**Kick-off: desktop laser engraver kit**

Our dealers want an open-frame diode laser engraver for hobbyists and small sign and gift workshops. It stands on a table. We plan 5,000 a year. It is a low-to-middle priced kit, so cost weighs heavily, but a wobbly machine would come straight back to the dealer.

**What it must do**
- Engrave a field of 400 x 400 mm with 10 W of laser light at the work, in lines of 0.15 mm or finer.
- Take work from 1 to 50 mm thick, with the focus set by hand.
- Travel at 333 mm/s between cuts and accelerate at 2 m/s².
- Carry a later laser head up to 0.3 kg heavier on the same axes.

**What it must fit**
- Our dealers' fume enclosure, 750 deep, 700 wide and 250 mm high inside, with everything that sticks out.
- The existing outside adapter: 24 V, 120 W.
- The dealers' air-assist set, which ends in an M5 fitting.
- A kit mass of 5.5 kg at most, with adapter, goggles and tools.

**Use and safety**
- Rooms up to 35 °C, with smoke and fine dust.
- The laser falls under class 4 of IEC 60825-1. Goggles come with the kit. A key and an emergency stop must each cut both laser and motion.
- The buyer puts the kit together in an evening with the tools supplied. Dealers replace worn parts with hand tools.

**Our shop**
We saw, press and machine metal profile and sheet. Our presses stop at 60 tonnes, and we have no welding shop. Moulded parts and electronics components are bought in or made outside.

## Design

**What the axes must push**

1. I estimate the gantry with carriage and head at 1.9 kg, and carriage and head alone at 0.9 kg. The later head adds 0.3 kg. At 2 m/s² that is 2.2 x 2 = 4.4 N along the depth (Y) and 1.2 x 2 = 2.4 N across (X). With 6.5 and 4.5 N allowed for wheel and belt drag, Y needs 11 N and X needs 7 N. These forces are small, so stiffness and squareness decide the design, not power.

**Getting a 400 mm field into a 750 mm enclosure**

2. The work lies still on the table and a gantry moves over it. A moving bed of 400 mm that travels 400 mm sweeps 800 mm, which the enclosure can't hold. Crossed belts with both motors on the frame would lighten the gantry, but its squareness would then hang on two long belts that a hobbyist tensions.

3. The frame is 600 x 550 mm outside, with an opening of 560 x 510 mm, so the head can sink between the rails. The stops leave 406 mm of travel in Y and 408 mm in X. At the front stop the head still clears the front rail by 8 mm.

4. All five members are one 20 x 20 mm V-slot profile in 6063-T6. The section has a second moment of about 7,000 mm⁴.
   - Beam, 12 N at mid-span: 12 x 553³ / (48 x 69,000 x 7,000) = 0.09 mm.
   - Left side rail, which also bears the Y motor, 17 N between feet 544 mm apart: 0.12 mm.
   - Even 0.25 mm out of focus widens a 5 mm beam behind a 55 mm lens by only 0.25 x 5 / 55 = 0.02 mm. A bigger profile would add mass for nothing visible.

**Wheels that guide and also lead the belt**

5. The rails themselves are the guides. Four acetal V wheels of 24 mm run on each side rail and four on the beam. Separate linear guides would add mass and need flat, aligned seats, which a kit buyer can't give them. The lower wheels sit on eccentrics with 0.5 mm throw, which set the preload. Each wheel has two 625 bearings.

6. Each belt lies still in a rail slot, clamped at both ends, and the motor's pulley climbs along it. The belt passes a wheel, the pulley and the next wheel, so the wheels serve as idlers. A circulating belt would need a return run and an end pulley. The price is that the motors travel. On the carriage the motor hangs behind the beam and partly balances the head in front.

7. A 20-tooth pulley of 2 mm pitch moves 40 mm a turn, so 333 mm/s is 500 rpm and needs no reducer. I estimate the NEMA 17 motor's torque at that speed at 0.21 N m: 0.21 / 0.00637 = 33 N. One 6 mm belt is rated at 26 N, which limits X. Both exceed the need more than twice.

**Keeping the gantry square**

8. One Y motor drives both sides through a 5 mm stainless cross shaft, 530 mm long. A second motor would add about 0.28 kg and a driver, and could lose steps on one side only. If all 11 N falls on the far belt, the shaft twists by 11 x 6.37 x 517 / (77,000 x 61.4) = 0.0077 rad, or 0.05 mm at the belt. Its first whirling speed is near 2,100 rpm, four times what it turns.

9. One M5 screw holds each beam end and would let the beam turn under the overhanging head. A 2 mm seat on each gantry plate therefore cradles the beam's underside and flanks.

**Focus from thin sheet to 50 mm blocks**

10. The head slides on a dovetail and is held by two thumb screws. A lead screw would be finer, but it costs more and 0.25 mm hardly shows. The focus lies 5 mm below the shield and can be set from 0.5 to 55.5 mm above the table. The screws' cone points press in a V track and draw the slide onto its mount. The ends of the track catch a loosened head.

**Ten watts through one lens**

11. The 9 mm diode that I can buy gives 5.5 W, so I use two. A half-wave plate and a polarising cube lay both beams on one axis. Cylindrical lenses widen them, which shortens the spot to an estimated 0.1 mm. Two beams side by side would be simpler, but at 11 mm apart they would need a lens over 14 mm wide instead of 10 mm.

12. The diodes take 2.9 A x 8.6 V = 25 W and give 11 W of light, so 14 W becomes heat. A brass core takes it to a finned 6063 heat sink. A 40 mm fan blows down through the fins. A 65 °C cut-out stops the diodes while the fan runs on.

13. The heat sink's bore shuts the optics against dust. The only glass that smoke meets is a window of 10 x 1 mm, which comes out when the nozzle is unscrewed by hand. A fitting straight in the barrel would need an open notch of 13 x 18 mm in the shield, and laser light would leave there at the side. A turned inlet therefore carries the M5 air port outside the shield, plugged until it is used. Its 20 mm flange covers a notch of only 10 x 11 mm, with or without the fitting. Goggles stay essential, as light also escapes under the shield.

**Stop, key and leads**

14. The control box sits on the front rail, where the stop is in reach. Fuse, key, stop and a remote interlock connector lie in series before motors and laser. IEC 60825-1 asks for that connector on a class 4 laser; it comes with a bridged plug, and pulling the plug cuts both. After any such cut the controller keeps the laser off until the power button is pressed. The fire signal is active high, so a broken lead leaves the beam off.

15. A free harness loop behind the beam takes up the carriage's stroke. With the carriage in the middle it tops out near 220 mm, under the 250 mm limit. It saves a drag chain. The slack for the gantry's stroke lies folded under the front rail.

**Making**

- Rails, dovetail parts, heat sink, head cap and box shell: extruded, sawn and machined. Each section is constant along its length, and the rails need only one die.
- Flat plates: blanked, mostly from 3 mm 5052. Grooves, counterbores and threads are machined afterwards.
- Wheel tyres, 60,000 a year: turned with both bearing seats and both flanks in one chucking, so they run true.
- Eccentrics, 40,000 a year: cold-headed, then drilled off-centre.
- Belt washers, 30,000 a year: sintered, as their key and serrations then cost no machining.
- Feet, coupler, laser core, lens barrel, nozzle and air inlet: turned from bar. Cross shaft: ground from drawn rod. Foot caps: pressed from rubber.
- Shield: moulded polycarbonate with drafted walls. Head cover: laser-cut acrylic.
- Bought: motors, pulleys, belts, bearings, switches, optics, fan, connectors and screws.

**Assembly and service**

1. Build the carriage. Tighten its lock nuts first, then screw on the motor through holes in the front plate.
2. Roll the carriage onto the beam, add the side plates and cross shaft, and clamp the X belt.
3. Join three rails, roll on the gantry, and close the frame with the front rail.
4. Add feet and end plates. Thread the Y belts, square the gantry and clamp them.
5. Bolt on the control box, drop in the head, then plug in and tie the harness.

Gantry wheels come off singly. Carriage wheels need the head mount off first, and the lower ones the motor too.

**Check against the brief**

- Field 400 x 400 mm: met, 406 x 408 mm between stops. The home switches' levers take up at most 4.6 mm of that, which leaves 401 mm in Y if the buyer clamps the rear studs within 1 mm of their drawn place.
- 10 W at the work: missed as listed. The optics must pass 91 % of 11 W, but collimator and focus lens are listed without a coating and lose about 8 % each: 11 x 0.92² = 9.3 W. Both need a coating for 455 nm; then the losses of all the optics have to be added up, and the power tested.
- Line of 0.15 mm: to be tested; 0.1 mm estimated.
- Work 1 to 50 mm thick: met, focus from 0.5 to 55.5 mm.
- 333 mm/s and 2 m/s² with the heavier head: to be tested, as the motor's torque at speed is an estimate. It gives 33 N against 11 N in Y, and the belt allows 26 N against 7 N in X.
- Enclosure: depth and width met, 655 x 612 mm with belt tails. The height, about 220 mm over the free harness loop, is to be tested at both ends of the stroke.
- Adapter: the head's supply is rated at 36 W of the 120 W; total draw to be tested.
- M5 air fitting: thread met, M5 and 5 mm deep in the inlet. At the left stop 31 mm remain between port and rail; whether the set's fitting and hose clear there is to be tried.
- Kit mass 5.5 kg: 4.85 kg estimated for the machine alone. That leaves 0.65 kg for adapter, goggles and tools, which aren't in the model; the whole kit is to be weighed.
- 35 °C, smoke and dust: to be tested. The wheel bearings are listed as plain 625, so shields or seals must still be specified.
- Key and stop: met; each cuts laser and motors.
- IEC 60825-1: missed as it stands, since the model has no beam stop. Before release the head needs a permanently attached shutter. Where it crosses the beam, what it is made of to bear 10 W there, and how it is moved by hand have to be worked out, and it must be tested under the full beam.
- Assembly in an evening and dealer repairs: to be tested.
- Presses up to 60 tonnes, no welding: met; the largest blank needs about 43 tonnes.
- No wobble: to be tested. Beam and left rail bend by 0.09 and 0.12 mm, but these sums leave out play in wheels and joints, and the four feet have no height adjustment.
- Cost: not costed.

A trade-off I accept: belts are tensioned by pulling their tails.

Still open: the two motor plugs can be swapped, and an axis could then run into its stop. They need different coding or clear marks before release.

Another weak spot I don't accept; it also needs a change before release:
- The motors run open loop, so lost steps go unnoticed, and a jammed head could set the work alight. The head needs a flame sensor that cuts both laser and fan and sounds an alarm, as work already alight can burn on. The model still lacks this sensor, so safety against fire is missed. To be worked out are a place where it sees the work through the smoke, a filter against the laser's own light, and a way for its signal, as all four cores of the head's lead are taken.

design.py (build123d, millimetres) builds the pieces and their assembly, and ends with product, the parts list, where each made piece names the folder of its shop programs. Its other words: bodies: what moves as one, the first standing still; joins: how the copies of a body hold; joints: a tree, each at 0 in the pose drawn; stops: copies that meet at the end of a range; couples: gears, screws, belts and cables; cables: drawn only; order: each copy with the way it comes from, and how far; show: about six seconds of the product at work; bends: pressed aside as the other moves; yearly: how many are made in a year; spec: the ratings, loads, sizes and flows of such a product; drives: what moves each axis; tools: tool points with their payload. Part 1 of 3:

FILE: design.py
"""Open-frame diode laser engraver, 400 x 400 mm field, 10 W. +x is the front (control box), +y the right."""
import math

from build123d import *


# ---- Pose
GANTRY_X, CARRIAGE_Y, HEAD_Z = -3, -1, 80.5

# ---- Rails: 20 x 20 V-slot profile
RAIL, SLOT_MOUTH, SLOT_THROAT, SLOT_LIP, SLOT_WIDE, RAIL_CORE, RAIL_BORE = 20, 9.2, 6.25, 1.8, 11, 7.8, 4.2
SIDE_L, CROSS_L, BEAM_L = 600, 510, 553
SIDE_Y, CROSS_X = (CROSS_L + RAIL) / 2, (SIDE_L - RAIL) / 2
RAIL_Z, BEAM_RISE = 52, 75
BEAM_Z = RAIL_Z + BEAM_RISE
END_TAP = 13  # M5 in the rail ends
PLATE, THIN = 3, 2

# ---- Corners
END_PLATE_L, END_SCREW, END_STEP = 60, 25, (20, 3)  # the step in the lower edge covers the corner bracket
# Each belt end bends over a rounded nose into a groove, where the washer's serrated lug crushes three teeth and nips the corded back
BELT_WINDOW, BELT_NOSE, BELT_GROOVE, GROOVE_L = (9, 10.6), 1.5, 0.6, 14
WASHER_D, WASHER_HOLE, BELT_WASHER, WASHER_LUG, WASHER_KEY, WASHER_PLAY = 15, 5.3, 2, 10, 1.2, 0.2
SERRATIONS, SERRATION = (7.3, 8.3, 9.3), (0.8, 0.3)  # at half the belt's pitch, so that they bite at any tension
FOOT_X, FOOT_D, FOOT_CAP_D, FOOT_CAP_H, FOOT_PAD = 272, 26, 28, 9, 2
FOOT_H = RAIL_Z - RAIL / 2 - PLATE - FOOT_PAD
FOOT_BORE, FOOT_GRIP = 11, 17
BRACKET_HOLES = [(2, 0), (FOOT_X - CROSS_X, 0), (0, -40)]
BRACKET_LEGS = (28, 50)
STUD_X, STUD_Y, STUD_D, STUD_H = -245, 250, 10, 5

# ---- Wheels and belts: V wheels on 625 bearings, GT2 belt 6 wide on 20 teeth
WHEEL_D, WHEEL_W, WHEEL_FLAT, WHEEL_ROW = 24, 10.2, 5.3, 20  # the eccentrics press the flanks 0.035 into the V
BEARING_D, BEARING_W, SHIM, AXLE = 16, 5, 1, 5
HUB = BEARING_W + SHIM / 2
SPACER, AXLE_HOLE = 6, 5.1
ECCENTRIC_AF, ECCENTRIC_SPIGOT, ECCENTRIC_THROW, ECCENTRIC_HOLE = 10, (7, 1), 0.5, 7.1
ECCENTRIC_MARK = (1.5, 0.3)  # the two eccentrics of a carriage axle are turned together, mark beside mark
PLATE_IN = HUB + SPACER
PLATE_OUT = PLATE_IN + PLATE
GANTRY_UPPER, GANTRY_LOWER, CARRIAGE_UPPER, CARRIAGE_LOWER = 27.5, 19, 16, 26
BELT_W, BELT_PITCH, BELT_BACK, BELT_TOOTH, TEETH = 6, 2, 0.63, 0.75, 20
PULLEY_OD, PULLEY_FLANGE, PULLEY_HUB, PULLEY_FACE = 12.22, 16, 6, 7
PULLEY_AT = PLATE_OUT - PULLEY_HUB - 1 - PULLEY_FACE / 2
Y_SHAFT_RISE, X_SHAFT_DROP = 36, 24

# ---- Motors: NEMA 17 face
MOTOR, MOTOR_L, MOTOR_PITCH, MOTOR_PILOT, MOTOR_SHAFT, SHAFT_D, SHAFT_FLAT = 42, 39.5, 31, 22, 28, 5, 2
MOTOR_HOLES = [(a * MOTOR_PITCH / 2, b * MOTOR_PITCH / 2) for a in (1, -1) for b in (1, -1)]
MOTOR_SOCKET_Z = -35
COUPLER_D, COUPLER_L, COUPLER_AT, COUPLER_SCREWS = 16, 20, 19.5, (4.5, 15.5)
CROSS_SHAFT_L, CROSS_SHAFT_AT = 530, 30
CROSS_SHAFT_FLATS = [(0, 9), (518, 525)]
END_BEARING_D, END_BEARING_W, END_BEARING_FLANGE, KEEPER_X = 10, 4, (11.6, 0.8), 8  # MF105ZZ

# ---- Plates: one half of each outline as x, y, corner radius
GANTRY_HALF = [(31, -32, 2), (40, -20, 2), (40, 25, 2), (28.5, 43, 2), (28.5, 72, 2), (19.5, 85, 2)]
CARRIAGE_NECK, CARRIAGE_HIP = (31.5, 9.5), (39, -5)
CARRIAGE_HALF = [(27, -45, 2), (CARRIAGE_HIP[0], -27, 2), (*CARRIAGE_HIP, 2), (*CARRIAGE_NECK, 2), (CARRIAGE_NECK[0], 28, 2), (23.5, 37, 2)]
SEAT_HALF = [(13, -17, 2), (17.5, -12.5, 2), (17.5, 8, 1.5), (10.1, 8, 1.5), (10.1, -10.1, 1)]
SEAT_SCREWS = [(13.8, 0), (-13.8, 0)]
TIE_HOLES, TIE_D = [(a * 21, y) for a in (1, -1) for y in (65.5, 73)], 3
TIE_SLOT_X, TIE_SLOT = 4.5, (16, 3.5)
LOW_HEAD, AXLE_SINK, SHAFT_WINDOW = (9, 1.5), (11, 1.7), 8  # the axle heads stay 0.2 under the face, the spigots 0.3 under the heads
DRIVER_HOLE = 7  # the X motor is screwed on through the front plate, after the lock nuts beside it are tight

# ---- Home switches: subminiature microswitch 20 x 10, holes 9.5 apart
SWITCH_PLATE = [(10, 0, 2), (-PLATE_OUT, 0, 1.5), (-PLATE_OUT, -13.5, 2), (-8, -20, 2), (10, -20, 2)]
SWITCH_PLATE_HOLES = [(7.25, -15), (-7.25, -15)]
SWITCH_AT, SWITCH_PITCH, SWITCH_T = (-1.5, -9), 9.5, 6.4
SWITCH_HOLES = [(SWITCH_AT[0] + a * SWITCH_PITCH / 2, SWITCH_AT[1]) for a in (1, -1)]
SWITCH_TAGS, SWITCH_TAG_END, SWITCH_WASHER = (8, -0.8, -8), -8, 1
SWITCH_TAG, RECEPTACLE, RECEPTACLE_GRIP = (0.5, 2.8), (1.4, 9, 3.4), 4.5  # 2.8 x 0.5 quick-connect tags
Y_SWITCH_X, X_SWITCH_Y, SPARE_HOLES_X = 246, -231.5, 241

# ---- Focus slide, from the front plate's face
MOUNT_W, MOUNT_H, MOUNT_T, MOUNT_BASE, MOUNT_LOW = 50, 73, 6.5, 2.5, -47
MOUNT_SCREWS = [(a * 8.5, y) for a in (1, -1) for y in (-22, -2, 18)]
DOVETAIL, DOVETAIL_NECK, DOVETAIL_LAND, DOVETAIL_PLAY = 17.2, 15, 4, (0.04, 0.3)
SLIDE_T, SLIDE_L, SLIDE_LOW, SLIDE_RELIEF, SLIDE_SCREWS = 8, 76, 2, 1.2, (8, 38, 68)
THUMB_AT, THUMB_HEIGHTS, THUMB_L, THUMB_HEAD = 4, (-35, -23), 25, (8.5, 6)
# The screws' cone points press on the rear flank of a V track, and so draw the slide onto the mount; the track's ends stop a loosened head
THUMB_TIP, TRACK_ROOT, TRACK_SHORT, FOCUS_DOWN, FOCUS_UP = 0.6, (15.9, 4.2), 0.4, 50, 5
THUMB_POINT = TRACK_ROOT[0] + TRACK_ROOT[1] - THUMB_AT + THUMB_TIP / 2

# ---- Laser head, from the heat sink's lower end
HEAD, HEAD_R, SINK_H, SINK_WALL, SINK_HUB, SINK_CORNER, SINK_RIB = 43.5, 1.5, 78, 1.6, 28, 12.5, 8
HEAD_X = GANTRY_X + PLATE_OUT + SLIDE_T + HEAD / 2
FAN, FAN_T, FAN_PITCH = 40, 10, 32  # 4010 fan
FAN_HOLES = [(a * FAN_PITCH / 2, b * FAN_PITCH / 2) for a in (1, -1) for b in (1, -1)]
PLENUM = (38, 5)  # spreads the fan's air over all channels
BOARD_T, INTAKE_H, UPPER_SPACER, COVER_T = 1.6, 8, 6, 2
DRIVER_Z = SINK_H + FAN_T + INTAKE_H
COVER_Z = DRIVER_Z + BOARD_T + UPPER_SPACER
CAP_H, CAP_IN, CAP_IN_R, COVER, COVER_R = COVER_Z + COVER_T - SINK_H, 40.6, 4, 40.2, 2
CAP_BOSS, CAP_SEAM, COVER_ROOM = 6, 0.2, 0.6  # the cap is clamped by its bosses between fan and board, clear of heat sink and cover
SLEEVE_D, SLEEVE_HOLE = 4, 4.2  # steel sleeves in cover and shield carry the screws' load
VENT, VENT_Z, VENT_DEEP = (32, 7), 12.5, 2
WIRE_WAY_Y, WIRE_WAY, WIRE_WAY_DEEP = -8, 4, 4
COVER_NOTCH, HEAD_LAMPS, PIPE_D = (-13, 14), [(-5, 17), (4, 17)], 2.5
DRIVER, LASER_SOCKET_X = 39, -16.4
DIODE_MOUTH_X, FAN_MOUTH_AT = 11, (-7, -14)  # both sockets lie under the board, with room for plug and wires inside the cap
CORE_D, CORE_L, CORE_FLANGE, CORE_SCREW_Z = 24, 62, (27, 1.5), 23
CORE_THREAD, CORE_BORE, CORE_BORE_L, CORE_TAP, BEAM_HOLE = 16, 15, 26.5, 11, 6
DIODE_Y, DIODE_SEAT, DIODE_CAN = 5.5, (9, 1.5), (6.6, 3.5)  # 9 mm TO can
CELL_THREAD, CELL_PITCH, CELL_L, CELL_GAP = 8, 0.5, 7.5, 0.7  # collimator cell M8 x 0.5
BENCH, CELL_BAY = (-2.5, 28.5, 51), (-5, 43, 51)  # floor, start and end of the flat for the prisms, and of the bay where the cells are put in and turned
PRISM, UPPER_FOLD, LOWER_FOLD, WAVE_PLATE_T, WAVE_PLATE_Z = 5, 40, 33, 1, 37
CONCAVE, CONCAVE_R, CONCAVE_GROOVE, CONCAVE_Z = (4, 2, 7.5), 2.1, 0.6, (44.6, 44.9)  # cylindrical lens f -4; the left one stands higher for the wave plate's glass
CONVEX, CONVEX_R, CONVEX_Z = (6, 1.5, PRISM), 12, 29.5  # cylindrical lens f 23
CUT_OUT, CUT_OUT_X = (5.4, 13.5, 2.4), 7.4
BARREL_D, BARREL_L, BARREL_THREAD, BARREL_BORE, LENS_D, LENS_T = 14, 27.5, (2.5, 8.5), 8, 10, 2.5
COLLAR_D, COLLAR_L, PORT_FLAT, AIR_PORT_Z, AIR_ROOM = 20, 13.5, 9, -4.5, (11, 11.7)
INLET_D, INLET_M5, INLET_FLANGE, INLET_GAP = 8, (3, 5), (20, 2), 0.4  # the flange covers the shield's notch; the shield slides up behind it
WINDOW_T, WINDOW_Z, WINDOW_RING, RING_SQUEEZE = 1, 0.5, (7.5, 1.5), 0.3
NOZZLE_D, NOZZLE_L, NOZZLE_RIM, NOZZLE_TIP, NOZZLE_BORE, NOZZLE_JET = 18, 8.5, 3, 5, 7, 3
NOZZLE_M, NOZZLE_THREAD, NOZZLE_NECK, AIR_HOLE = 12, (1.5, 6), 9.9, 2.5
SHIELD_H, SHIELD_WALL, SHIELD_DRAFT, SHIELD_NOTCH, SHIELD_LUG = 25, 1.8, 0.6, (10, 11), 12
SHIELD_TOP, SHIELD_PAD, SHIELD_LUG_T = 1.2, 6, COVER_T  # thin lugs leave no sinks in the walls; a pad round each screw is as thick as its sleeve is long
SHUT_OFF = 4  # the notch's sides lean so that the mould's halves shut on each other without rubbing
FOCUS_GAP = 5  # the 55 mm lens has its focus this far below the shield

# ---- Control box: x from the front rail's face, y from the box's middle height
BOX_L, BOX_D, BOX_H, BOX_WALL, BOX_CHAMFER, BOX_Y, BOX_Z = 192, 35, 78, 2, 5, -110, 48
BOX_TOP_WALL = 5  # its flat underside lets the panel nuts turn, and a spanner reach them from the open back
BOX_SEAM, SEAM_W, SEAM_DEEP = (16, 13, 3), 1, 0.4  # the tongues of the box ends are engraved on the shell's front
BACK_T, BACK_L, BACK_H, BOX_BOLTS = THIN, BOX_L - 0.6, 73.6, (-60, 60)
BACK_SCREWS, BACK_FLANGE = [(x, -32.4) for x in (-60, 0, 60)], (3, -30)  # the shell is screwed to the back plate
BOX_RIBS = (-21, 2)
BOX_PORTS = [(4.6, 36), (4.6, -36), *[(31, y) for y in BOX_RIBS]]
BUTTON_X, POWER_Y, STOP_Y, KEY_Y, BUTTON_HOLE, KEY_HOLE = 19, -170, -120, -70, 16.2, 12.2
BOX_LAMPS = [(9.3, -91), (9.3, -98.5)]
ANTENNA_AT, SMA_D = (17, -29), 6.35  # SMA thread 1/4-36
INTERLOCK_AT = (14, 25.5)  # above the tip of the folded antenna
GROMMET_AT, GROMMET_HOLE, GROMMET_D = (83, -18), 20, 23
MAIN_BOARD, MAIN_BOARD_AT, STANDOFF = (157, 64, 1.5), -17, 6
MAIN_HOLES = [(x, y) for x in (-58, 56) for y in (27.5, -27.5)]
STEPPER_CHIP_X, STEPPER_CHIP_Y, GAP_PAD = 38, (-21, -2), (20, 30, 5)  # a soft pad, squeezed between board and back plate, takes the stepper drivers' heat to the box
JACK_Y, USB_Y, CARD_Y = 3, -10, -24.5
POLE, HEADER_X, HEADER_D, HEADER_H, DECKS = 3.81, 66, 13.3, 17, (4.5, 12.5)
HEADERS = [(4, -20), (4, -2.5), (5, 17.5)]
CODES = {"motor": (0, 1), "switch": (1, 1), "head": (2, 1), "stop": (0, -1), "button": (1, -1)}  # pole and side of each plug's coding rib

# ---- Harness: twin leads, four wide and two deep, tied to frame, gantry and carriage
LEAD, WIRE, TIE_BAND, TIE_T = 2.4, 1.2, 2.5, 1
TIE_MOUNT_Y, TIE_MOUNT_W, TIE_MOUNT_T, BRIDGE_AT, BRIDGE_H, BRIDGE_T = -72, 10, 2.5, 10, 6, 1.8
RUN_BACK, RUN_Z, LOOP_Y = 39.5, 142, 62  # behind the beam it runs over the X motor, and turns up and back in a rolling loop
LOOP_R, LOOP_BEND, LOOP_TOP = 20, 14, 215  # the loop's height makes up the slack for the carriage's stroke
FOLD_Y, FOLD_R, FOLD_TOP = (-135, -85), 8.9, 38.5  # the slack for the gantry's stroke lies folded under the front rail

UP = (Align.CENTER, Align.CENTER, Align.MIN)
DOWN = (Align.CENTER, Align.CENTER, Align.MAX)
PITCH = {2: 0.4, 2.5: 0.45, 3: 0.5, 4: 0.7, 5: 0.8}
CLEAR = {2: 2.4, 2.5: 2.9, 3: 3.4, 5: 5.5}
SUNK = {2: (4.5, 1.24), 3: (6.72, 1.86)}  # ISO 10642 heads
X, Y, Z = Vector(1, 0, 0), Vector(0, 1, 0), Vector(0, 0, 1)


# ======== Shared features

def at(point, z=Z, x=None):
    """The place at point whose z axis looks along z."""
    return Plane(point, x_dir=x, z_dir=z).location


def both_sides(half):
    return [*half, *[(-x, y, r) for x, y, r in reversed(half)]]


def turned(points, degrees):
    c, s = math.cos(math.radians(degrees)), math.sin(math.radians(degrees))
    return [(x * c - y * s, x * s + y * c, r) for x, y, r in points]


def oblong(w, h, r, x=0, y=0):
    return [(x + a * w / 2, y + b * h / 2, r) for a, b in ((1, -1), (1, 1), (-1, 1), (-1, -1))]


def outline(points):
    """The face inside x, y, corner radius points."""
    with BuildSketch() as face:
        with BuildLine():
            FilletPolyline([p[:2] for p in points], radius=[p[2] for p in points], close=True)
        make_face()
    return face.sketch


def profile(points):
    """Half the section of a round piece, from r, z points."""
    with BuildSketch(Plane.XZ) as face:
        with BuildLine():
            Polyline(points, close=True)
        make_face()
    return face.sketch


def bore(d, depth):
    Cylinder(d / 2, depth, align=DOWN, mode=Mode.SUBTRACT)


def drilled(d, depth):
    """A blind hole that ends in the drill's point."""
    bore(d, depth)
    with Locations((0, 0, -depth)):
        Cone(0, d / 2, 0.3 * d, align=DOWN, mode=Mode.SUBTRACT)


def drill_depth(m, depth):
    return depth + 2 * PITCH[m]


def tapped(m, depth):
    bore(m, depth)
    drilled(m - PITCH[m], drill_depth(m, depth))


def countersunk(m, depth):
    bore(CLEAR[m], depth)
    Cone(m / 2, SUNK[m][0] / 2, SUNK[m][1], align=DOWN, mode=Mode.SUBTRACT)


def hexagon(af, z, height, mode=Mode.ADD):
    face = Pos(0, 0, z) * Face(Wire.make_polygon([(af / math.sqrt(3) * math.cos(k * math.pi / 3), af / math.sqrt(3) * math.sin(k * math.pi / 3)) for k in range(6)]))
    extrude(face, height, dir=Z, mode=mode)


def punched(holes, thickness):
    """Round through holes from x, y, d."""
    for x, y, d in holes:
        with Locations((x, y, thickness)):
            bore(d, thickness)


# ======== Frame

def rail_section():
    half, mouth, throat, wide, core = RAIL / 2, SLOT_MOUTH / 2, SLOT_THROAT / 2, SLOT_WIDE / 2, RAIL_CORE / 2
    web = SLOT_LIP / math.sqrt(2)  # the diagonal webs are as thick as the lips; measured along a face
    slot = [(mouth, half, 0), (throat, half - mouth + throat, 0), (throat, half - SLOT_LIP, 0), (wide, half - SLOT_LIP, 0), (wide, wide + web, 0), (core - web, core, 0)]
    return [p for k in range(4) for p in turned([(half, half, 1), *both_sides(slot)], 90 * k)]


SWITCH_TAP = 4
LEFT_RAIL_HOLES = [(Y_SWITCH_X - y, x) for x, y in SWITCH_PLATE_HOLES] + [(SPARE_HOLES_X, x) for x, _ in SWITCH_PLATE_HOLES]
BEAM_HOLES = [(X_SWITCH_Y + y, x) for x, y in SWITCH_PLATE_HOLES]
BOX_BOLT_SINK = (10, (RAIL - RAIL_CORE) / 2)


def make_rail(length, end_taps=False, top_taps=(), box_bolts=()):
    """Along z, with its top at +y."""
    with BuildPart() as rail:
        extrude(outline(rail_section()), length / 2, both=True)
        Cylinder(RAIL_BORE / 2, length, mode=Mode.SUBTRACT)
        if end_taps:
            with Locations(at(Z * length / 2), at(-Z * length / 2, -Z)):
                bore(5, END_TAP)
        for z, x in top_taps:
            with Locations(at((x, RAIL / 2, z), Y)):
                tapped(2.5, SWITCH_TAP)
        for z in box_bolts:
            with Locations(at((-RAIL / 2, 0, z), -X)):
                bore(*BOX_BOLT_SINK)
                bore(CLEAR[5], RAIL)
    return rail.part


def make_left_rail():
    return make_rail(SIDE_L, True, LEFT_RAIL_HOLES)


def make_right_rail():
    return make_rail(SIDE_L, True)


def make_rear_rail():
    return make_rail(CROSS_L)


def make_front_rail():
    return make_rail(CROSS_L, box_bolts=[-BOX_Y - y for y in BOX_BOLTS])


def make_beam():
    return make_rail(BEAM_L, True, BEAM_HOLES)


END_PLATE = [(-RAIL / 2, -8, 1.5), (-5, -RAIL / 2 - END_STEP[1], 1.5), (END_STEP[0] - END_STEP[1], -RAIL / 2 - END_STEP[1], 1.5), (END_STEP[0], -RAIL / 2, 1.5), (END_PLATE_L - 15, -RAIL / 2, 1.5),
             (END_PLATE_L - 10, -4, 1.5), (END_PLATE_L - 10, 4, 1.5), (END_PLATE_L - 15, RAIL / 2, 1.5), (-RAIL / 2, RAIL / 2, 1.5)]
END_PLATE_HOLES = [(END_SCREW, 0, CLEAR[5])]
GROOVE_FLOOR = PLATE - BELT_GROOVE
NOSE_Y, NOSE_Z = BELT_WINDOW[1] / 2 + BELT_NOSE, GROOVE_FLOOR - BELT_NOSE


def belt_clamp(y, side):
    """The window that belt and clamp screw share, the nose, and the groove, which runs toward side."""
    edge, wide = BELT_WINDOW[1] / 2, BELT_WINDOW[0]
    nose = [(0, NOSE_Z - 0.1, 0), (edge, NOSE_Z - 0.1, 0), (edge, GROOVE_FLOOR, BELT_NOSE), (NOSE_Y + 1, GROOVE_FLOOR, 0), (NOSE_Y + 1, PLATE, 0), (0, PLATE, 0)]
    extrude(outline(oblong(*BELT_WINDOW, 0.45, y=y)), PLATE, mode=Mode.SUBTRACT)
    extrude(Pos(0, 0, GROOVE_FLOOR) * outline(oblong(wide, GROOVE_L, 1.5, y=y + side * GROOVE_L / 2)), BELT_GROOVE, mode=Mode.SUBTRACT)
    extrude(Plane.YZ * outline([(y + side * u, z, r) for u, z, r in nose]), wide / 2, both=True, mode=Mode.SUBTRACT)


def make_end_plate():
    with BuildPart() as plate:
        extrude(outline(END_PLATE), PLATE)
        punched(END_PLATE_HOLES, PLATE)
        belt_clamp(0, 1)
    return plate.part


def make_mirrored_end_plate():
    with BuildPart() as plate:
        add(make_end_plate())
        mirror(about=Plane.YZ, mode=Mode.REPLACE)
    return plate.part


KEY_W, KEY_BACK = BELT_WINDOW[0] - 2 * WASHER_PLAY, BELT_WINDOW[1] / 2 - WASHER_PLAY


def washer_face():
    with BuildSketch() as face:
        Circle(WASHER_D / 2)
        add(outline(oblong(KEY_W, WASHER_LUG, 0.8, y=WASHER_LUG / 2)))
    return face.sketch


def make_belt_washer():
    """It seats on the plate at z = 0, with its lug toward +y; its key stands in the window and follows the belt round the nose."""
    (wide, deep), sweep_r = SERRATION, BELT_NOSE + BELT_GROOVE
    with BuildPart() as washer:
        extrude(washer_face(), BELT_WASHER)
        with BuildSketch(Plane.YZ):
            with Locations((-KEY_BACK, 0)):
                Rectangle(KEY_BACK + NOSE_Y, WASHER_KEY, align=(Align.MIN, Align.MAX))
            with Locations((NOSE_Y, -sweep_r)):
                Circle(sweep_r, mode=Mode.SUBTRACT)
        extrude(amount=KEY_W / 2, both=True)
        for y in SERRATIONS:
            extrude(Plane.YZ * outline([(y - wide / 2, 0, 0), (y + wide / 2, 0, 0), (y, deep, 0.1)]), KEY_W / 2, both=True, mode=Mode.SUBTRACT)
        Cylinder(WASHER_HOLE / 2, 4 * BELT_WASHER, mode=Mode.SUBTRACT)
    return washer.part


BRACKET = [(RAIL / 2, RAIL / 2, 2), (-BRACKET_LEGS[0], RAIL / 2, 2), (-BRACKET_LEGS[0], -RAIL / 2, 2), (-RAIL / 2, -RAIL / 2, 1.5), (-RAIL / 2, -BRACKET_LEGS[1], 2), (RAIL / 2, -BRACKET_LEGS[1], 2)]


def make_corner_bracket():
    with BuildPart() as bracket:
        extrude(outline(BRACKET), PLATE)
        punched([(x, y, CLEAR[5]) for x, y in BRACKET_HOLES], PLATE)
    return bracket.part


def make_foot():
    with BuildPart() as foot:
        Cylinder(FOOT_D / 2, FOOT_H, align=UP)
        chamfer(foot.edges().filter_by(GeomType.CIRCLE), 0.5)
        Cylinder(FOOT_BORE / 2, FOOT_H - FOOT_GRIP, align=UP, mode=Mode.SUBTRACT)
        Cylinder(CLEAR[5] / 2, FOOT_H, align=UP, mode=Mode.SUBTRACT)
    return foot.part


FOOT_CAP_BORE = FOOT_D - 0.8


def make_foot_cap():
    with BuildPart() as cap:
        Cylinder(FOOT_CAP_D / 2, FOOT_CAP_H, align=UP)
        fillet(cap.edges().filter_by(GeomType.CIRCLE).sort_by(Axis.Z)[0], 0.8)
        with Locations((0, 0, FOOT_CAP_H)):
            bore(FOOT_CAP_BORE, FOOT_CAP_H - FOOT_PAD)
    return cap.part


def make_switch_plate():
    with BuildPart() as plate:
        extrude(outline(SWITCH_PLATE), PLATE)
        punched([(x, y, CLEAR[2.5]) for x, y in SWITCH_PLATE_HOLES] + [(x, y, 2.5) for x, y in SWITCH_HOLES], PLATE)
    return plate.part


# ======== Gantry and carriage

GANTRY_HOLES = [*[(a * GANTRY_UPPER, WHEEL_ROW, AXLE_HOLE) for a in (1, -1)], *[(x, y, TIE_D) for x, y in TIE_HOLES]]
GANTRY_ECCENTRICS = [(a * (GANTRY_LOWER + ECCENTRIC_THROW), -WHEEL_ROW, ECCENTRIC_HOLE) for a in (1, -1)]
GANTRY_TAPS = [(x, BEAM_RISE + y, 2.5) for x, y in SEAT_SCREWS]
Y_MOTOR_HOLES = [(0, Y_SHAFT_RISE, MOTOR_PILOT + 0.2), *[(x, Y_SHAFT_RISE + y, CLEAR[3]) for x, y in MOTOR_HOLES]]
END_BEARING_SEAT = (0, Y_SHAFT_RISE, END_BEARING_D)
KEEPER_TAPS = [(a * KEEPER_X, Y_SHAFT_RISE, 3) for a in (1, -1)]


def make_gantry_plate(drive_holes):
    """The origin lies on the inner face at the height of the rail's middle."""
    with BuildPart() as plate:
        extrude(outline(both_sides(GANTRY_HALF)), PLATE)
        punched(GANTRY_HOLES + GANTRY_ECCENTRICS + GANTRY_TAPS + drive_holes, PLATE)
        belt_clamp(BEAM_RISE, -1)
    return plate.part


def make_left_gantry_plate():
    return make_gantry_plate(Y_MOTOR_HOLES)


def make_right_gantry_plate():
    return make_gantry_plate([END_BEARING_SEAT, *KEEPER_TAPS])


def make_beam_seat():
    with BuildPart() as seat:
        extrude(outline(both_sides(SEAT_HALF)), THIN)
        punched([(x, y, CLEAR[2.5]) for x, y in SEAT_SCREWS], THIN)
    return seat.part


CARRIAGE_HOLES = [(a * CARRIAGE_UPPER, WHEEL_ROW, AXLE_HOLE) for a in (1, -1)]
CARRIAGE_ECCENTRICS = [(a * (CARRIAGE_LOWER + ECCENTRIC_THROW), -WHEEL_ROW, ECCENTRIC_HOLE) for a in (1, -1)]
X_MOTOR_SCREWS = [(x, y - X_SHAFT_DROP) for x, y in MOTOR_HOLES]
X_MOTOR_PILOT = (0, -X_SHAFT_DROP, MOTOR_PILOT + 0.2)
X_SHAFT_WINDOW = (0, -X_SHAFT_DROP, SHAFT_WINDOW)


def make_front_carriage_plate():
    """The origin lies on the inner face at the height of the beam's middle."""
    with BuildPart() as plate:
        extrude(outline(both_sides(CARRIAGE_HALF)), PLATE)
        punched([*CARRIAGE_HOLES, *CARRIAGE_ECCENTRICS, X_SHAFT_WINDOW, *[(x, y, 3) for x, y in MOUNT_SCREWS], *[(x, y, DRIVER_HOLE) for x, y in X_MOTOR_SCREWS]], PLATE)
        with Locations([(x, y, PLATE) for x, y, _ in CARRIAGE_HOLES + CARRIAGE_ECCENTRICS]):
            bore(*AXLE_SINK)
    return plate.part


def make_rear_carriage_plate():
    """The origin lies on the motor's side, so that the countersinks look up."""
    with BuildPart() as plate:
        extrude(outline(both_sides(CARRIAGE_HALF)), PLATE)
        punched([*CARRIAGE_HOLES, *CARRIAGE_ECCENTRICS, X_MOTOR_PILOT], PLATE)
        with BuildSketch():
            with Locations((TIE_SLOT_X, WHEEL_ROW), (-TIE_SLOT_X, WHEEL_ROW)):
                SlotOverall(*TIE_SLOT, rotation=90)
        extrude(amount=PLATE, mode=Mode.SUBTRACT)
        with Locations([(x, y, PLATE) for x, y in X_MOTOR_SCREWS]):
            countersunk(3, PLATE)
    return plate.part


TYRE_SEAT, TYRE_RIB = BEARING_D - 0.08, 14


def make_wheel_tyre():
    edge = WHEEL_D / 2 - (WHEEL_W - WHEEL_FLAT) / 2
    half = [(TYRE_RIB / 2, SHIM / 2), (TYRE_SEAT / 2, SHIM / 2), (TYRE_SEAT / 2, WHEEL_W / 2 - 0.3), (TYRE_SEAT / 2 + 0.3, WHEEL_W / 2), (edge, WHEEL_W / 2), (WHEEL_D / 2, WHEEL_FLAT / 2)]
    with BuildPart() as tyre:
        revolve(profile(half + [(r, -z) for r, z in reversed(half)]), Axis.Z)
    return tyre.part


ECCENTRIC_NOSE = (7, 0.6)


def make_eccentric():
    """Its shoulder lies on z = 0; the bore stands off the middle."""
    with BuildPart() as eccentric:
        hexagon(ECCENTRIC_AF, 0, SPACER - ECCENTRIC_NOSE[1])
        Cylinder(ECCENTRIC_NOSE[0] / 2, SPACER, align=UP)
        Cylinder(ECCENTRIC_SPIGOT[0] / 2, ECCENTRIC_SPIGOT[1], align=DOWN)
        with Locations((0, ECCENTRIC_THROW, SPACER)):
            bore(AXLE_HOLE, SPACER + ECCENTRIC_SPIGOT[1])
        with Locations(at((0, -ECCENTRIC_AF / 2, SPACER / 2), -Y)):
            drilled(*ECCENTRIC_MARK)
    return eccentric.part


def make_cross_shaft():
    with BuildPart() as shaft:
        Cylinder(SHAFT_D / 2, CROSS_SHAFT_L, align=UP)
        chamfer(shaft.edges().filter_by(GeomType.CIRCLE), 0.3)
        for start, end in CROSS_SHAFT_FLATS:
            with Locations((0, SHAFT_FLAT, start)):
                Box(SHAFT_D, 1, end - start, align=(Align.CENTER, Align.MIN, Align.MIN), mode=Mode.SUBTRACT)
    return shaft.part


COUPLER_BORE, COUPLER_GROOVE = SHAFT_D + 0.02, (1, 14)


def make_coupler():
    with BuildPart() as coupler:
        Cylinder(COUPLER_D / 2, COUPLER_L, align=UP)
        chamfer(coupler.edges().filter_by(GeomType.CIRCLE), 0.5)
        with BuildSketch(Plane.XY.offset(COUPLER_L / 2)):
            Circle(COUPLER_D)
            Circle(COUPLER_GROOVE[1] / 2, mode=Mode.SUBTRACT)
        extrude(amount=COUPLER_GROOVE[0] / 2, both=True, mode=Mode.SUBTRACT)
        Cylinder(COUPLER_BORE / 2, COUPLER_L, align=UP, mode=Mode.SUBTRACT)
        with Locations([at((0, COUPLER_D / 2, z), Y) for z in COUPLER_SCREWS]):
            bore(3, COUPLER_D)
    return coupler.part


# ======== Focus slide

def mount_section():
    """The thumb screws wedge the slide between the far flank and the base, so the play lies on their side; the lands stay free."""
    slope, root = (DOVETAIL - DOVETAIL_NECK) / (MOUNT_T + 0.1 - DOVETAIL_LAND), DOVETAIL_LAND - 0.5
    flank = lambda y, play: DOVETAIL + play - (y - DOVETAIL_LAND) * slope
    far, near = [[(MOUNT_W / 2, 0, 0.5), (MOUNT_W / 2, MOUNT_T, 0.5), (flank(MOUNT_T, play), MOUNT_T, 0.3), (flank(root, play), root, 0), (flank(root, play), MOUNT_BASE, 0)] for play in DOVETAIL_PLAY]
    return [*far, *[(-x, y, r) for x, y, r in reversed(near)]]


def make_head_mount():
    """Along z; its back lies on y = 0."""
    with BuildPart() as mount:
        extrude(outline(mount_section()), MOUNT_H, dir=Z)
        with Locations([at((x, MOUNT_BASE, y - MOUNT_LOW), Y) for x, y in MOUNT_SCREWS]):
            countersunk(3, MOUNT_BASE)
        with Locations([at((-MOUNT_W / 2, THUMB_AT, z - MOUNT_LOW), -X) for z in THUMB_HEIGHTS]):
            bore(3, MOUNT_W / 2)
    return mount.part


def slide_section():
    back = MOUNT_BASE + 0.05
    return both_sides([(12.5, back + SLIDE_RELIEF, 0.4), (13.5, back, 0.4), (DOVETAIL, back, 0.2), (DOVETAIL, DOVETAIL_LAND, 0), (DOVETAIL_NECK, MOUNT_T + 0.1, 0), (DOVETAIL_NECK, SLIDE_T, 0.3)])


SLIDE_FLOOR = MOUNT_BASE + 0.05 + SLIDE_RELIEF
TRACK = [BEAM_Z + z - HEAD_Z - SLIDE_LOW + room for z, room in zip(THUMB_HEIGHTS, (TRACK_SHORT - FOCUS_UP, FOCUS_DOWN - TRACK_SHORT))]


def track():
    """The 90 degree V, with round ends."""
    (x, y), side = TRACK_ROOT, 1.5
    with BuildPart() as groove:
        with BuildSketch(Plane.XY.offset(TRACK[0])):
            Polygon((-x, y), (-x - side, y + side), (-x - side, y - side), align=None)
        extrude(amount=TRACK[1] - TRACK[0])
        for z, turn in zip(TRACK, (180, -180)):
            revolve(Pos(-x, y, z) * outline([(0, 0, 0), (-side, side, 0), (-side, 0, 0)]), Axis((-x, y, z), -X), turn)
    return groove.part


def make_head_slide():
    with BuildPart() as slide:
        extrude(outline(slide_section()), SLIDE_L, dir=Z)
        with Locations([at((0, SLIDE_FLOOR, z), -Y) for z in SLIDE_SCREWS]):
            countersunk(3, SLIDE_T)
        add(track(), mode=Mode.SUBTRACT)
    return slide.part


# ======== Laser head

SINK_BORE, SINK_FINS, FIN_T, FIN_TIP, SINK_TAP = CORE_D + 0.4, (-5, 0, 5), 1.4, 18, 9  # thermal paste fills the gap round the core


def sink_channels():
    """Air channels round the hub, with fins; the rear one is parted by the rib that carries the slide."""
    wall, hub, corner = HEAD / 2 - SINK_WALL, SINK_HUB / 2, SINK_CORNER - 1
    root = lambda y: math.sqrt(hub**2 - y**2)
    fins = [p for y in SINK_FINS for p in ((root(y), y - FIN_T / 2, 0.5), (FIN_TIP, y - FIN_T / 2, 0.6), (FIN_TIP, y + FIN_T / 2, 0.6), (root(y), y + FIN_T / 2, 0.5))]
    finned = [(wall, corner, 1), (wall, -corner, 1), (13, -corner, 1), (root(9), -9, 1), *fins, (root(9), 9, 1), (13, corner, 1)]
    plain = [(-wall, corner, 1), (-13, corner, 1), (-root(9), 9, 1), (-root(SINK_RIB / 2), SINK_RIB / 2, 1), (-wall, SINK_RIB / 2, 1)]
    return [turned(finned, a) for a in (0, 90, -90)] + [plain, [(x, -y, r) for x, y, r in plain]]


WIRE_WAY_START = 15


def make_heat_sink():
    with BuildPart() as sink:
        extrude(outline(oblong(HEAD, HEAD, HEAD_R)), SINK_H)
        for channel in sink_channels():
            extrude(outline(channel), SINK_H, dir=Z, mode=Mode.SUBTRACT)
        Cylinder(SINK_BORE / 2, SINK_H, align=UP, mode=Mode.SUBTRACT)
        with Locations([at((x, y, z), way) for x, y in FAN_HOLES for z, way in ((SINK_H, Z), (0, -Z))]):
            tapped(3, SINK_TAP)
        with Locations([at((-HEAD / 2, 0, SLIDE_LOW + z), -X) for z in SLIDE_SCREWS]):
            bore(3, HEAD / 2)
        with Locations(at((-HEAD / 2, 0, CORE_SCREW_Z), -X)):
            bore(4, HEAD / 2)
        with Locations((0, 0, SINK_H)):
            bore(*PLENUM)
        with BuildSketch(Plane.XY.offset(SINK_H)):  # way for the diode wires under the fan
            with Locations((WIRE_WAY_START + HEAD / 4, WIRE_WAY_Y)):
                SlotCenterToCenter(HEAD / 2, WIRE_WAY)
        extrude(amount=-WIRE_WAY_DEEP, mode=Mode.SUBTRACT)
    return sink.part


def cap_room():
    """The inside of the cap's extrusion, with a boss reaching in from each corner."""
    wall, slant, middle, r = CAP_IN / 2, CAP_BOSS / math.sqrt(2), FAN_PITCH / 2, CAP_BOSS / 2 - 0.2
    boss = [(wall, wall - slant, 0.4), (middle, middle - slant, r), (middle - slant, middle, r), (wall - slant, wall, 0.4)]
    return [p for k in range(4) for p in turned(boss, 90 * k)]


def make_head_cap():
    """z = 0 is the heat sink's top."""
    with BuildPart() as cap:
        extrude(Pos(0, 0, CAP_SEAM) * outline(oblong(HEAD, HEAD, HEAD_R)), CAP_H - CAP_SEAM)
        extrude(outline(cap_room()), CAP_H, dir=Z, mode=Mode.SUBTRACT)
        for z, height, r in ((0, FAN_T, CAP_IN_R), (FAN_T + INTAKE_H, CAP_H, CAP_IN_R), (CAP_H - COVER_T - COVER_ROOM, CAP_H, COVER_R)):  # rooms for fan, board and cover
            extrude(Pos(0, 0, z) * outline(oblong(CAP_IN, CAP_IN, r)), height, mode=Mode.SUBTRACT)
        punched([(x, y, CLEAR[3]) for x, y in FAN_HOLES], CAP_H)
        with BuildSketch(*[Plane(way * HEAD / 2 + Z * VENT_Z, x_dir=Z.cross(way), z_dir=way) for way in (X, Y, -X, -Y)]):
            SlotOverall(*VENT)
        extrude(amount=-VENT_DEEP, mode=Mode.SUBTRACT)
        with Locations((HEAD / 2, WIRE_WAY_Y, 0)):  # the diode wires pass the fan here
            Box(2 * VENT_DEEP, WIRE_WAY, VENT_Z, align=UP, mode=Mode.SUBTRACT)
    return cap.part


def cover_outline():
    edge, (x, w) = COVER / 2, COVER_NOTCH
    return [*oblong(COVER, COVER, COVER_R)[:3], (-edge, w / 2, 0.5), (x, w / 2, 1), (x, -w / 2, 1), (-edge, -w / 2, 0.5), (-edge, -edge, COVER_R)]


COVER_HOLES = [(x, y, SLEEVE_HOLE) for x, y in FAN_HOLES] + [(x, y, PIPE_D) for x, y in HEAD_LAMPS]


def make_head_cover():
    with BuildPart() as cover:
        extrude(outline(cover_outline()), COVER_T)
        punched(COVER_HOLES, COVER_T)
    return cover.part


# The right beam is folded by two mirrors onto the axis and passes straight through the polarising cube. The left one has its polarisation turned
# by the half-wave plate, and a third mirror sends it into the cube, which turns it down. Each beam, 3.3 wide, has 5 of clear glass all the way.
# A concave cylindrical lens under each cell and a convex one under the cube widen the beams along the junctions, which shortens the spot to 0.1.
# With the core out of the heat sink and the diodes lit, each cell is turned and each concave lens slid until the spot is smallest at the focus gap, the mirrors are tilted
# in their wet adhesive until both beams meet in one spot, and all are cured in place. The heat sink's bore then shuts the bench against dust
BEAM_HOLE_L = BENCH[1] + CORE_FLANGE[1] + 0.3


def make_laser_core():
    with BuildPart() as core:
        Cylinder(CORE_D / 2, CORE_L, align=UP)
        chamfer(core.edges().sort_by(Axis.Z)[-1], 0.5)
        Cylinder(CORE_FLANGE[0] / 2, CORE_FLANGE[1], align=DOWN)
        with Locations(at((0, 0, -CORE_FLANGE[1]), -Z)):
            bore(CORE_BORE, CORE_BORE_L + CORE_FLANGE[1])
            bore(CORE_THREAD, CORE_TAP)
            drilled(BEAM_HOLE, BEAM_HOLE_L)
        for floor, start, end in (BENCH, CELL_BAY):
            with Locations((floor, 0, start)):
                Box(CORE_D, CORE_D + 2, end - start, align=(Align.MIN, Align.CENTER, Align.MIN), mode=Mode.SUBTRACT)
        with Locations((0, DIODE_Y, CORE_L), (0, -DIODE_Y, CORE_L)):
            bore(*DIODE_SEAT)
            bore(CELL_THREAD, CORE_L - CELL_BAY[2])
    return core.part


BARREL_OUTSIDE = [(COLLAR_D / 2 - 0.5, -COLLAR_L), (COLLAR_D / 2, 0.5 - COLLAR_L), (COLLAR_D / 2, 0), (BARREL_D / 2, 0), (BARREL_D / 2, BARREL_THREAD[0]), (CORE_THREAD / 2, BARREL_THREAD[0]),
                  (CORE_THREAD / 2, BARREL_THREAD[1] - 1), (BARREL_D / 2, BARREL_THREAD[1]), (BARREL_D / 2, BARREL_L - 0.5), (BARREL_D / 2 - 0.5, BARREL_L)]
LENS_SEAT, COLLAR_TAP = LENS_D + 0.1, NOZZLE_THREAD[1] + 1


def make_lens_barrel():
    """Its shoulder lies on z = 0. The lens is shut in above the window; the core is turned in the heat sink until the air port faces the shield's notch."""
    with BuildPart() as barrel:
        revolve(profile([(BARREL_BORE / 2, -COLLAR_L), *BARREL_OUTSIDE, (BARREL_BORE / 2, BARREL_L)]), Axis.Z)
        with Locations((0, 0, BARREL_L)):
            bore(LENS_SEAT, LENS_T)
        with Locations(at((0, 0, -COLLAR_L), -Z)):
            bore(LENS_SEAT, COLLAR_L + WINDOW_Z)
            bore(*AIR_ROOM)
            bore(NOZZLE_M, COLLAR_TAP)
        with Locations((0, -PORT_FLAT, 0)):
            Box(COLLAR_D, 2, COLLAR_L, align=(Align.CENTER, Align.MAX, Align.MAX), mode=Mode.SUBTRACT)
        with Locations(at((0, -PORT_FLAT, AIR_PORT_Z), -Y)):  # M5 port for the air inlet
            bore(5, PORT_FLAT)
    return barrel.part


NECK_L = COLLAR_L + WINDOW_Z - WINDOW_T - WINDOW_RING[1] + RING_SQUEEZE
NOZZLE_RELIEF = NOZZLE_M - 1.6
NOZZLE_OUTSIDE = [(NOZZLE_TIP / 2, -NOZZLE_L), (NOZZLE_D / 2, -NOZZLE_RIM), (NOZZLE_D / 2, 0), (NOZZLE_RELIEF / 2, 0), (NOZZLE_RELIEF / 2, NOZZLE_THREAD[0]), (NOZZLE_M / 2, NOZZLE_THREAD[0]),
                  (NOZZLE_M / 2, NOZZLE_THREAD[1] - (NOZZLE_M - NOZZLE_NECK) / 2), (NOZZLE_NECK / 2, NOZZLE_THREAD[1]), (NOZZLE_NECK / 2, NECK_L - 0.3), (NOZZLE_NECK / 2 - 0.3, NECK_L)]


def make_nozzle():
    """Its shoulder lies on z = 0. It unscrews by its knurled rim and bares the window, which its neck presses home through an O-ring."""
    with BuildPart() as nozzle:
        revolve(profile([(0, -NOZZLE_L), *NOZZLE_OUTSIDE, (0, NECK_L)]), Axis.Z)
        with Locations((0, 0, NECK_L)):
            drilled(NOZZLE_BORE, NECK_L + NOZZLE_RIM)
            bore(NOZZLE_JET, NECK_L + NOZZLE_L)
        with Locations(at((0, 0, COLLAR_L + AIR_PORT_Z), Y)):
            Cylinder(AIR_HOLE / 2, NOZZLE_M, mode=Mode.SUBTRACT)
    return nozzle.part


INLET_L = HEAD / 2 + INLET_GAP + INLET_FLANGE[1] - PORT_FLAT


def make_air_inlet():
    """Its shoulder lies on z = 0, on the barrel's flat; the air fitting or its plug screws into the flange."""
    (male, tap), (wide, thick) = INLET_M5, INLET_FLANGE
    with BuildPart() as inlet:
        revolve(profile([*shank(5, male), (2.5, 0), (INLET_D / 2, 0), (INLET_D / 2, INLET_L - thick), (wide / 2, INLET_L - thick), (wide / 2, INLET_L), (0, INLET_L)]), Axis.Z)
        with Locations((0, 0, INLET_L)):
            bore(5, tap)
            bore(AIR_HOLE, INLET_L + male)
    return inlet.part


SHIELD_OUTLET = HEAD / 2 - SHIELD_WALL - 1.2


def shield_body(inset, top):
    """The drafted outside of the shield, less inset, from its rim up to top."""
    with BuildPart() as body:
        extrude(Pos(0, 0, -SHIELD_H) * outline(oblong(HEAD - 2 * inset, HEAD - 2 * inset, HEAD_R - inset / 3)), SHIELD_H + top, taper=SHIELD_DRAFT)
    return body.part


def shield_room():
    with BuildPart() as room:
        add(shield_body(SHIELD_WALL, -SHIELD_TOP))
        fillet(room.edges().group_by(Axis.Z)[-1], 0.5)
        with Locations(FAN_HOLES):
            bore(SHIELD_PAD, SHIELD_LUG_T)
    return room.part


def shield_notch():
    """The notch for the air inlet, in the wall toward -y."""
    wide, deep = SHIELD_NOTCH
    lean = deep / 2 * math.tan(math.radians(SHUT_OFF))
    with BuildPart() as notch:
        extrude(Plane.XZ.offset(SHIELD_OUTLET - 1) * outline(both_sides([(wide / 2 - lean, -deep, wide / 2 - 0.5), (wide / 2 + lean, 0, 0)])), 5, dir=-Y)
    return notch.part


def shield_openings():
    """The air outlet between the four lugs, the screw holes, and the notch."""
    arm, lug = SHIELD_OUTLET, SHIELD_LUG
    cross = [p for k in range(4) for p in turned([(arm, -lug, 1), (arm, lug, 1), (lug, lug, 3)], 90 * k)]
    with BuildPart() as openings:
        extrude(Pos(0, 0, -SHIELD_LUG_T) * outline(cross), SHIELD_LUG_T)
        with Locations([(x, y, 0) for x, y in FAN_HOLES]):
            Cylinder(SLEEVE_HOLE / 2, SHIELD_LUG_T, align=DOWN)
        add(shield_notch())
    return openings.part


def make_shield():
    with BuildPart() as shield:
        add(shield_body(0, 0))
        add(shield_room(), mode=Mode.SUBTRACT)
        add(shield_openings(), mode=Mode.SUBTRACT)
    return shield.part


def make_board(w, h, r, holes):
    with BuildPart() as board:
        extrude(outline(oblong(w, h, r)), BOARD_T)
        punched([(x, y, BOARD_HOLE) for x, y in holes], BOARD_T)
    return board.part


DRIVER_R, BOARD_HOLE = 3.5, 3.2


def make_driver_board():
    return make_board(DRIVER, DRIVER, DRIVER_R, FAN_HOLES)


def make_main_board():
    return make_board(*MAIN_BOARD, MAIN_HOLES)


# ======== Control box

def box_section():
    """Open to the rear, where grooves take the back plate, which is screwed to the lower flange; the ribs take the end screws."""
    top, face, under, lip = BOX_H / 2, BOX_D - BOX_WALL, BOX_H / 2 - BOX_WALL, 0.35
    flange_x, flange_y = BACK_T + BACK_FLANGE[0], BACK_FLANGE[1]
    rim = [(BOX_D, top - BOX_CHAMFER, 1), (BOX_D - BOX_CHAMFER, top, 1), (-lip - 1.1, top, 0.4), (-lip - 1.1, under - 2, 0.4), (-lip, under - 2, 0.4), (-lip, under, 0), (BACK_T, under, 0)]
    roof = [(BACK_T, top - BOX_TOP_WALL, 0.5), (face, top - BOX_TOP_WALL, 1.4)]
    ribs = [p for y in reversed(BOX_RIBS) for p in ((face, y + 2, 0.5), (face - 4, y + 2, 1), (face - 4, y - 2, 1), (face, y - 2, 0.5))]
    floor = [(face, 3.8 - under, 0.5), (face - 3.8, -under, 0.5), (7.4, -under, 0.5), (7.4, 3 - under, 0.5), (flange_x, 3 - under, 0.5), (flange_x, flange_y, 0.5), (BACK_T, flange_y, 0.5)]
    line = [(BOX_D, BOX_RIBS[1] - 0.5, 0), (BOX_D - 0.5, BOX_RIBS[1], 0), (BOX_D, BOX_RIBS[1] + 0.5, 0)]
    return [*rim, *roof, *ribs, *floor, *[(x, -y, r) for x, y, r in reversed(rim)], *line]


def box_seams():
    """y, z points of the seam at each end of the front."""
    root, tip, reach = BOX_SEAM
    return [[(y, a * (BOX_L / 2 - z)) for y, z in ((root + 1, -1), (tip, reach), (-tip, reach), (-root - 1, -1))] for a in (1, -1)]


BOX_TAP = 6
BOX_TOP_HOLES = [(BUTTON_X, POWER_Y, BUTTON_HOLE), (BUTTON_X, STOP_Y, BUTTON_HOLE), (BUTTON_X, KEY_Y, KEY_HOLE), *[(x, y, PIPE_D) for x, y in BOX_LAMPS]]


def make_box_shell():
    """Along z, which points to the machine's left."""
    with BuildPart() as shell:
        extrude(outline(box_section()), BOX_L / 2, both=True)
        for x, y, d in BOX_TOP_HOLES:
            with Locations(at((x, BOX_H / 2, BOX_Y - y), Y)):
                bore(d, BOX_TOP_WALL)
        with Locations([at((BACK_T, y, -x), -X) for x, y in BACK_SCREWS]):
            bore(2.5, BACK_FLANGE[0])
        with BuildSketch(Plane.YZ.offset(BOX_D)):
            for seam in box_seams():
                for (y, z), (y2, z2) in zip(seam, seam[1:]):
                    SlotCenterPoint(((y + y2) / 2, (z + z2) / 2), (y2, z2), SEAM_W)
        extrude(amount=-SEAM_DEEP, mode=Mode.SUBTRACT)
        with Locations([at((x, y, a * BOX_L / 2), Z * a) for x, y in BOX_PORTS for a in (1, -1)]):
            tapped(2, BOX_TAP)
    return shell.part


CLINCH_SHANK, STANDOFF_D = 6.4, 4.2
BACK_HOLES = [*[(x, RAIL_Z - BOX_Z, CLINCH_SHANK) for x in BOX_BOLTS], *[(MAIN_BOARD_AT + x, y, STANDOFF_D) for x, y in MAIN_HOLES], (*GROMMET_AT, GROMMET_HOLE),
              *[(x, y, CLEAR[2.5]) for x, y in BACK_SCREWS]]
BACK_PLATE = oblong(BACK_L, BACK_H, 1)


def make_box_back():
    with BuildPart() as back:
        extrude(outline(BACK_PLATE), BACK_T)
        punched(BACK_HOLES, BACK_T)
    return back.part

BOX_END = [(0.5, -BOX_H / 2, 1), (BOX_D - BOX_CHAMFER, -BOX_H / 2, 1), (BOX_D, BOX_CHAMFER - BOX_H / 2, 1), (BOX_D, BOX_H / 2 - BOX_CHAMFER, 1), (BOX_D - BOX_CHAMFER, BOX_H / 2, 1), (0.5, BOX_H / 2, 1)]
PARTS_X = STANDOFF + BOARD_T
JACK_HOLE, ANTENNA_HOLE, INTERLOCK_HOLE = (PARTS_X + 6.5, JACK_Y, 10), (*ANTENNA_AT, SMA_D + 0.15), (*INTERLOCK_AT, KEY_HOLE)
BOX_SLOTS = [oblong(7, 12.8, 3, PARTS_X + 1.6, USB_Y), oblong(4.5, 12, 1, PARTS_X + 1, CARD_Y)]  # for the 12.35 x 6.5 body of a USB-C plug, and for a microSD card and a fingernail


def make_box_end(holes, slots, outside):
    """outside: the height of the face that shows, 0 or THIN."""
    with BuildPart() as end:
        extrude(outline(BOX_END), THIN)
        punched(holes, THIN)
        for slot in slots:
            extrude(outline(slot), THIN, mode=Mode.SUBTRACT)
        with Locations([at((x, y, outside), Z if outside else -Z) for x, y in BOX_PORTS]):
            countersunk(2, THIN)
    return end.part


def make_left_box_end():
    return make_box_end([JACK_HOLE], BOX_SLOTS, THIN)


def make_right_box_end():
    return make_box_end([ANTENNA_HOLE, INTERLOCK_HOLE], [], 0)


# ======== Bought parts

def make_round(points):
    with BuildPart() as part:
        revolve(profile(points), Axis.Z)
    return part.part


def make_ring(inside, outside, height):
    return make_round([(inside / 2, 0), (outside / 2, 0), (outside / 2, height), (inside / 2, height)])


def shank(m, length):
    return [(0, -length), (0.38 * m, -length), (m / 2, 0.12 * m - length)]


def make_button_screw(m, length):
    """ISO 7380."""
    r, h = 0.95 * m, 0.55 * m
    with BuildPart() as screw:
        with BuildSketch(Plane.XZ):
            with BuildLine():
                Polyline((0.4 * r, h), (0, h), *shank(m, length), (m / 2, 0), (r, 0), (r, 0.15 * h))
                ThreePointArc((r, 0.15 * h), (0.75 * r, 0.66 * h), (0.4 * r, h))
            make_face()
        revolve(axis=Axis.Z)
        hexagon(0.6 * m, 0.3 * h, h, Mode.SUBTRACT)
    return screw.part


def make_headed_screw(m, length, head, socket):
    """head: r, z points from the shank to the axis."""
    with BuildPart() as screw:
        revolve(profile([*shank(m, length), *head]), Axis.Z)
        hexagon(socket, head[-1][1] - 0.4 * m, m, Mode.SUBTRACT)
    return screw.part


def make_sunk_screw(m, length):
    """ISO 10642."""
    return make_headed_screw(m, length, [(m / 2, -SUNK[m][1]), (SUNK[m][0] / 2, 0), (0, 0)], 0.65 * m)


def make_set_screw(m, length):
    """ISO 4026."""
    return make_headed_screw(m, length, [(m / 2, 0), (0, 0)], m / 2)


def make_thumb_screw():
    d, h = THUMB_HEAD
    with BuildPart() as screw:
        revolve(profile([(0, -THUMB_L), (THUMB_TIP / 2, -THUMB_L), (1.5, 1.5 - THUMB_TIP / 2 - THUMB_L), (1.5, 0), (d / 2, 0), (d / 2, h - 1), (d / 2 - 1, h), (0, h)]), Axis.Z)
        with PolarLocations(d / 2 + 0.1, 18):
            Cylinder(0.4, h, align=UP, mode=Mode.SUBTRACT)
    return screw.part


def make_nut(m, af, height, collar=0):
    with BuildPart() as nut:
        hexagon(af, 0, height - collar)
        if collar:
            Cylinder(af / 2 - 0.2, height, align=UP)
            fillet(nut.edges().sort_by(Axis.Z)[-1], 0.8)
        Cylinder(m / 2, height, align=UP, mode=Mode.SUBTRACT)
    return nut.part


def make_slot_nut():
    """For the 6 mm slot; z = 0 is the rail's face, and the slot runs along x."""
    half = [(2.8, -5.4, 0), (4.9, -3.2, 0), (4.9, -SLOT_LIP, 0), (2.9, -SLOT_LIP, 0), (2.9, -1.4, 0)]
    with BuildPart() as nut:
        extrude(Plane.YZ * outline(both_sides(half)), 5, both=True)
        bore(5, 6)
    return nut.part


def make_motor_case():
    with BuildPart() as case:
        with BuildSketch():
            Rectangle(MOTOR, MOTOR)
            chamfer(vertices(), 4.5)
        extrude(amount=-MOTOR_L)
        with BuildSketch(Plane.XY.offset(-15.5)):  # the lamination stack has deeper corners
            Rectangle(MOTOR, MOTOR)
            RegularPolygon(MOTOR - 7.5, 4, mode=Mode.SUBTRACT)
        extrude(amount=-8.5, mode=Mode.SUBTRACT)
        Cylinder(MOTOR_PILOT / 2, 2, align=UP)
        with Locations((0, 0, 2)):
            bore(SHAFT_D + 0.06, MOTOR_L + 2)
        with Locations(MOTOR_HOLES):
            bore(3, 5)
        with Locations(at((0, 0, -MOTOR_L), -Z)):
            bore(9, 1.5)
            with Locations(MOTOR_HOLES):
                bore(6, 2)
                with Locations((0, 0, -2)):
                    Cone(2.6, 2, 1.7, align=UP)
    return case.part


def make_motor_shaft():
    with BuildPart() as shaft:
        revolve(profile([(0, 1.5 - MOTOR_L), (SHAFT_D / 2, 1.5 - MOTOR_L), (SHAFT_D / 2, MOTOR_SHAFT - 0.3), (SHAFT_D / 2 - 0.3, MOTOR_SHAFT), (0, MOTOR_SHAFT)]), Axis.Z)
        with Locations((0, SHAFT_FLAT, PULLEY_AT)):
            Box(SHAFT_D, 1, MOTOR_SHAFT, align=(Align.CENTER, Align.MIN, Align.MIN), mode=Mode.SUBTRACT)
    return shaft.part


def make_socket(w, t, h, plug):
    """A keyed wire-to-board socket that opens to +z; plug: width, thickness and depth of its mouth."""
    with BuildPart() as socket:
        Box(w, t, h, align=UP)
        with Locations((0, 0, h)):
            Box(*plug, align=DOWN, mode=Mode.SUBTRACT)
            with Locations((0, plug[1] / 2, 0)):
                Box(2, 1, plug[2], align=DOWN, mode=Mode.SUBTRACT)
    return socket.part


PLUG_GRIP = 0.04


def make_plug(mouth, h):
    with BuildPart() as plug:
        Box(mouth[0] + PLUG_GRIP, *mouth[1:], align=DOWN)
        Box(mouth[0] + 1, mouth[1], h, align=UP)
        with Locations((0, mouth[1] / 2, 0)):
            Box(2, 1, mouth[2], align=DOWN)
    return plug.part


MOTOR_SOCKET, MOTOR_MOUTH, LASER_SOCKET, LASER_MOUTH, PLUG_H = (16, 9, 4.5), (13, 4.5, 3.5), (9.9, 5.75, 7), (7.8, 4, 5), 2  # JST PH, 6 poles; JST XH, 3 poles
DIODE_SOCKET, DIODE_MOUTH, FAN_SOCKET, FAN_MOUTH = (12.4, 6.1, 11.5), (10.3, 4, 5), (4.3, 3.4, 4.2), (3, 1.8, 2.5)  # JST XH, 4 poles; Molex PicoBlade, 2 poles; both side entry


def make_pulley():
    teeth = PULLEY_HUB + 1
    with BuildPart() as pulley:
        Cylinder(PULLEY_FLANGE / 2, teeth, align=UP)
        with BuildSketch(Plane.XY.offset(teeth)):
            Circle(PULLEY_OD / 2)
            with PolarLocations(PULLEY_OD / 2, TEETH, start_angle=90):
                SlotOverall(2 * BELT_TOOTH + 0.1, 1.25, mode=Mode.SUBTRACT)
        extrude(amount=PULLEY_FACE)
        with Locations((0, 0, teeth + PULLEY_FACE)):
            Cylinder(PULLEY_FLANGE / 2, 1, align=UP)
        Cylinder(SHAFT_D / 2, teeth + PULLEY_FACE + 1, align=UP, mode=Mode.SUBTRACT)
        with Locations([at(way * PULLEY_FLANGE / 2 + Z * PULLEY_HUB / 2, way) for way in (X, Y)]):
            bore(3, PULLEY_FLANGE / 2)
    return pulley.part


BELT_Y, NOSE_BEND = WHEEL_ROW - WHEEL_D / 2 - BELT_BACK / 2, BELT_NOSE + BELT_BACK / 2
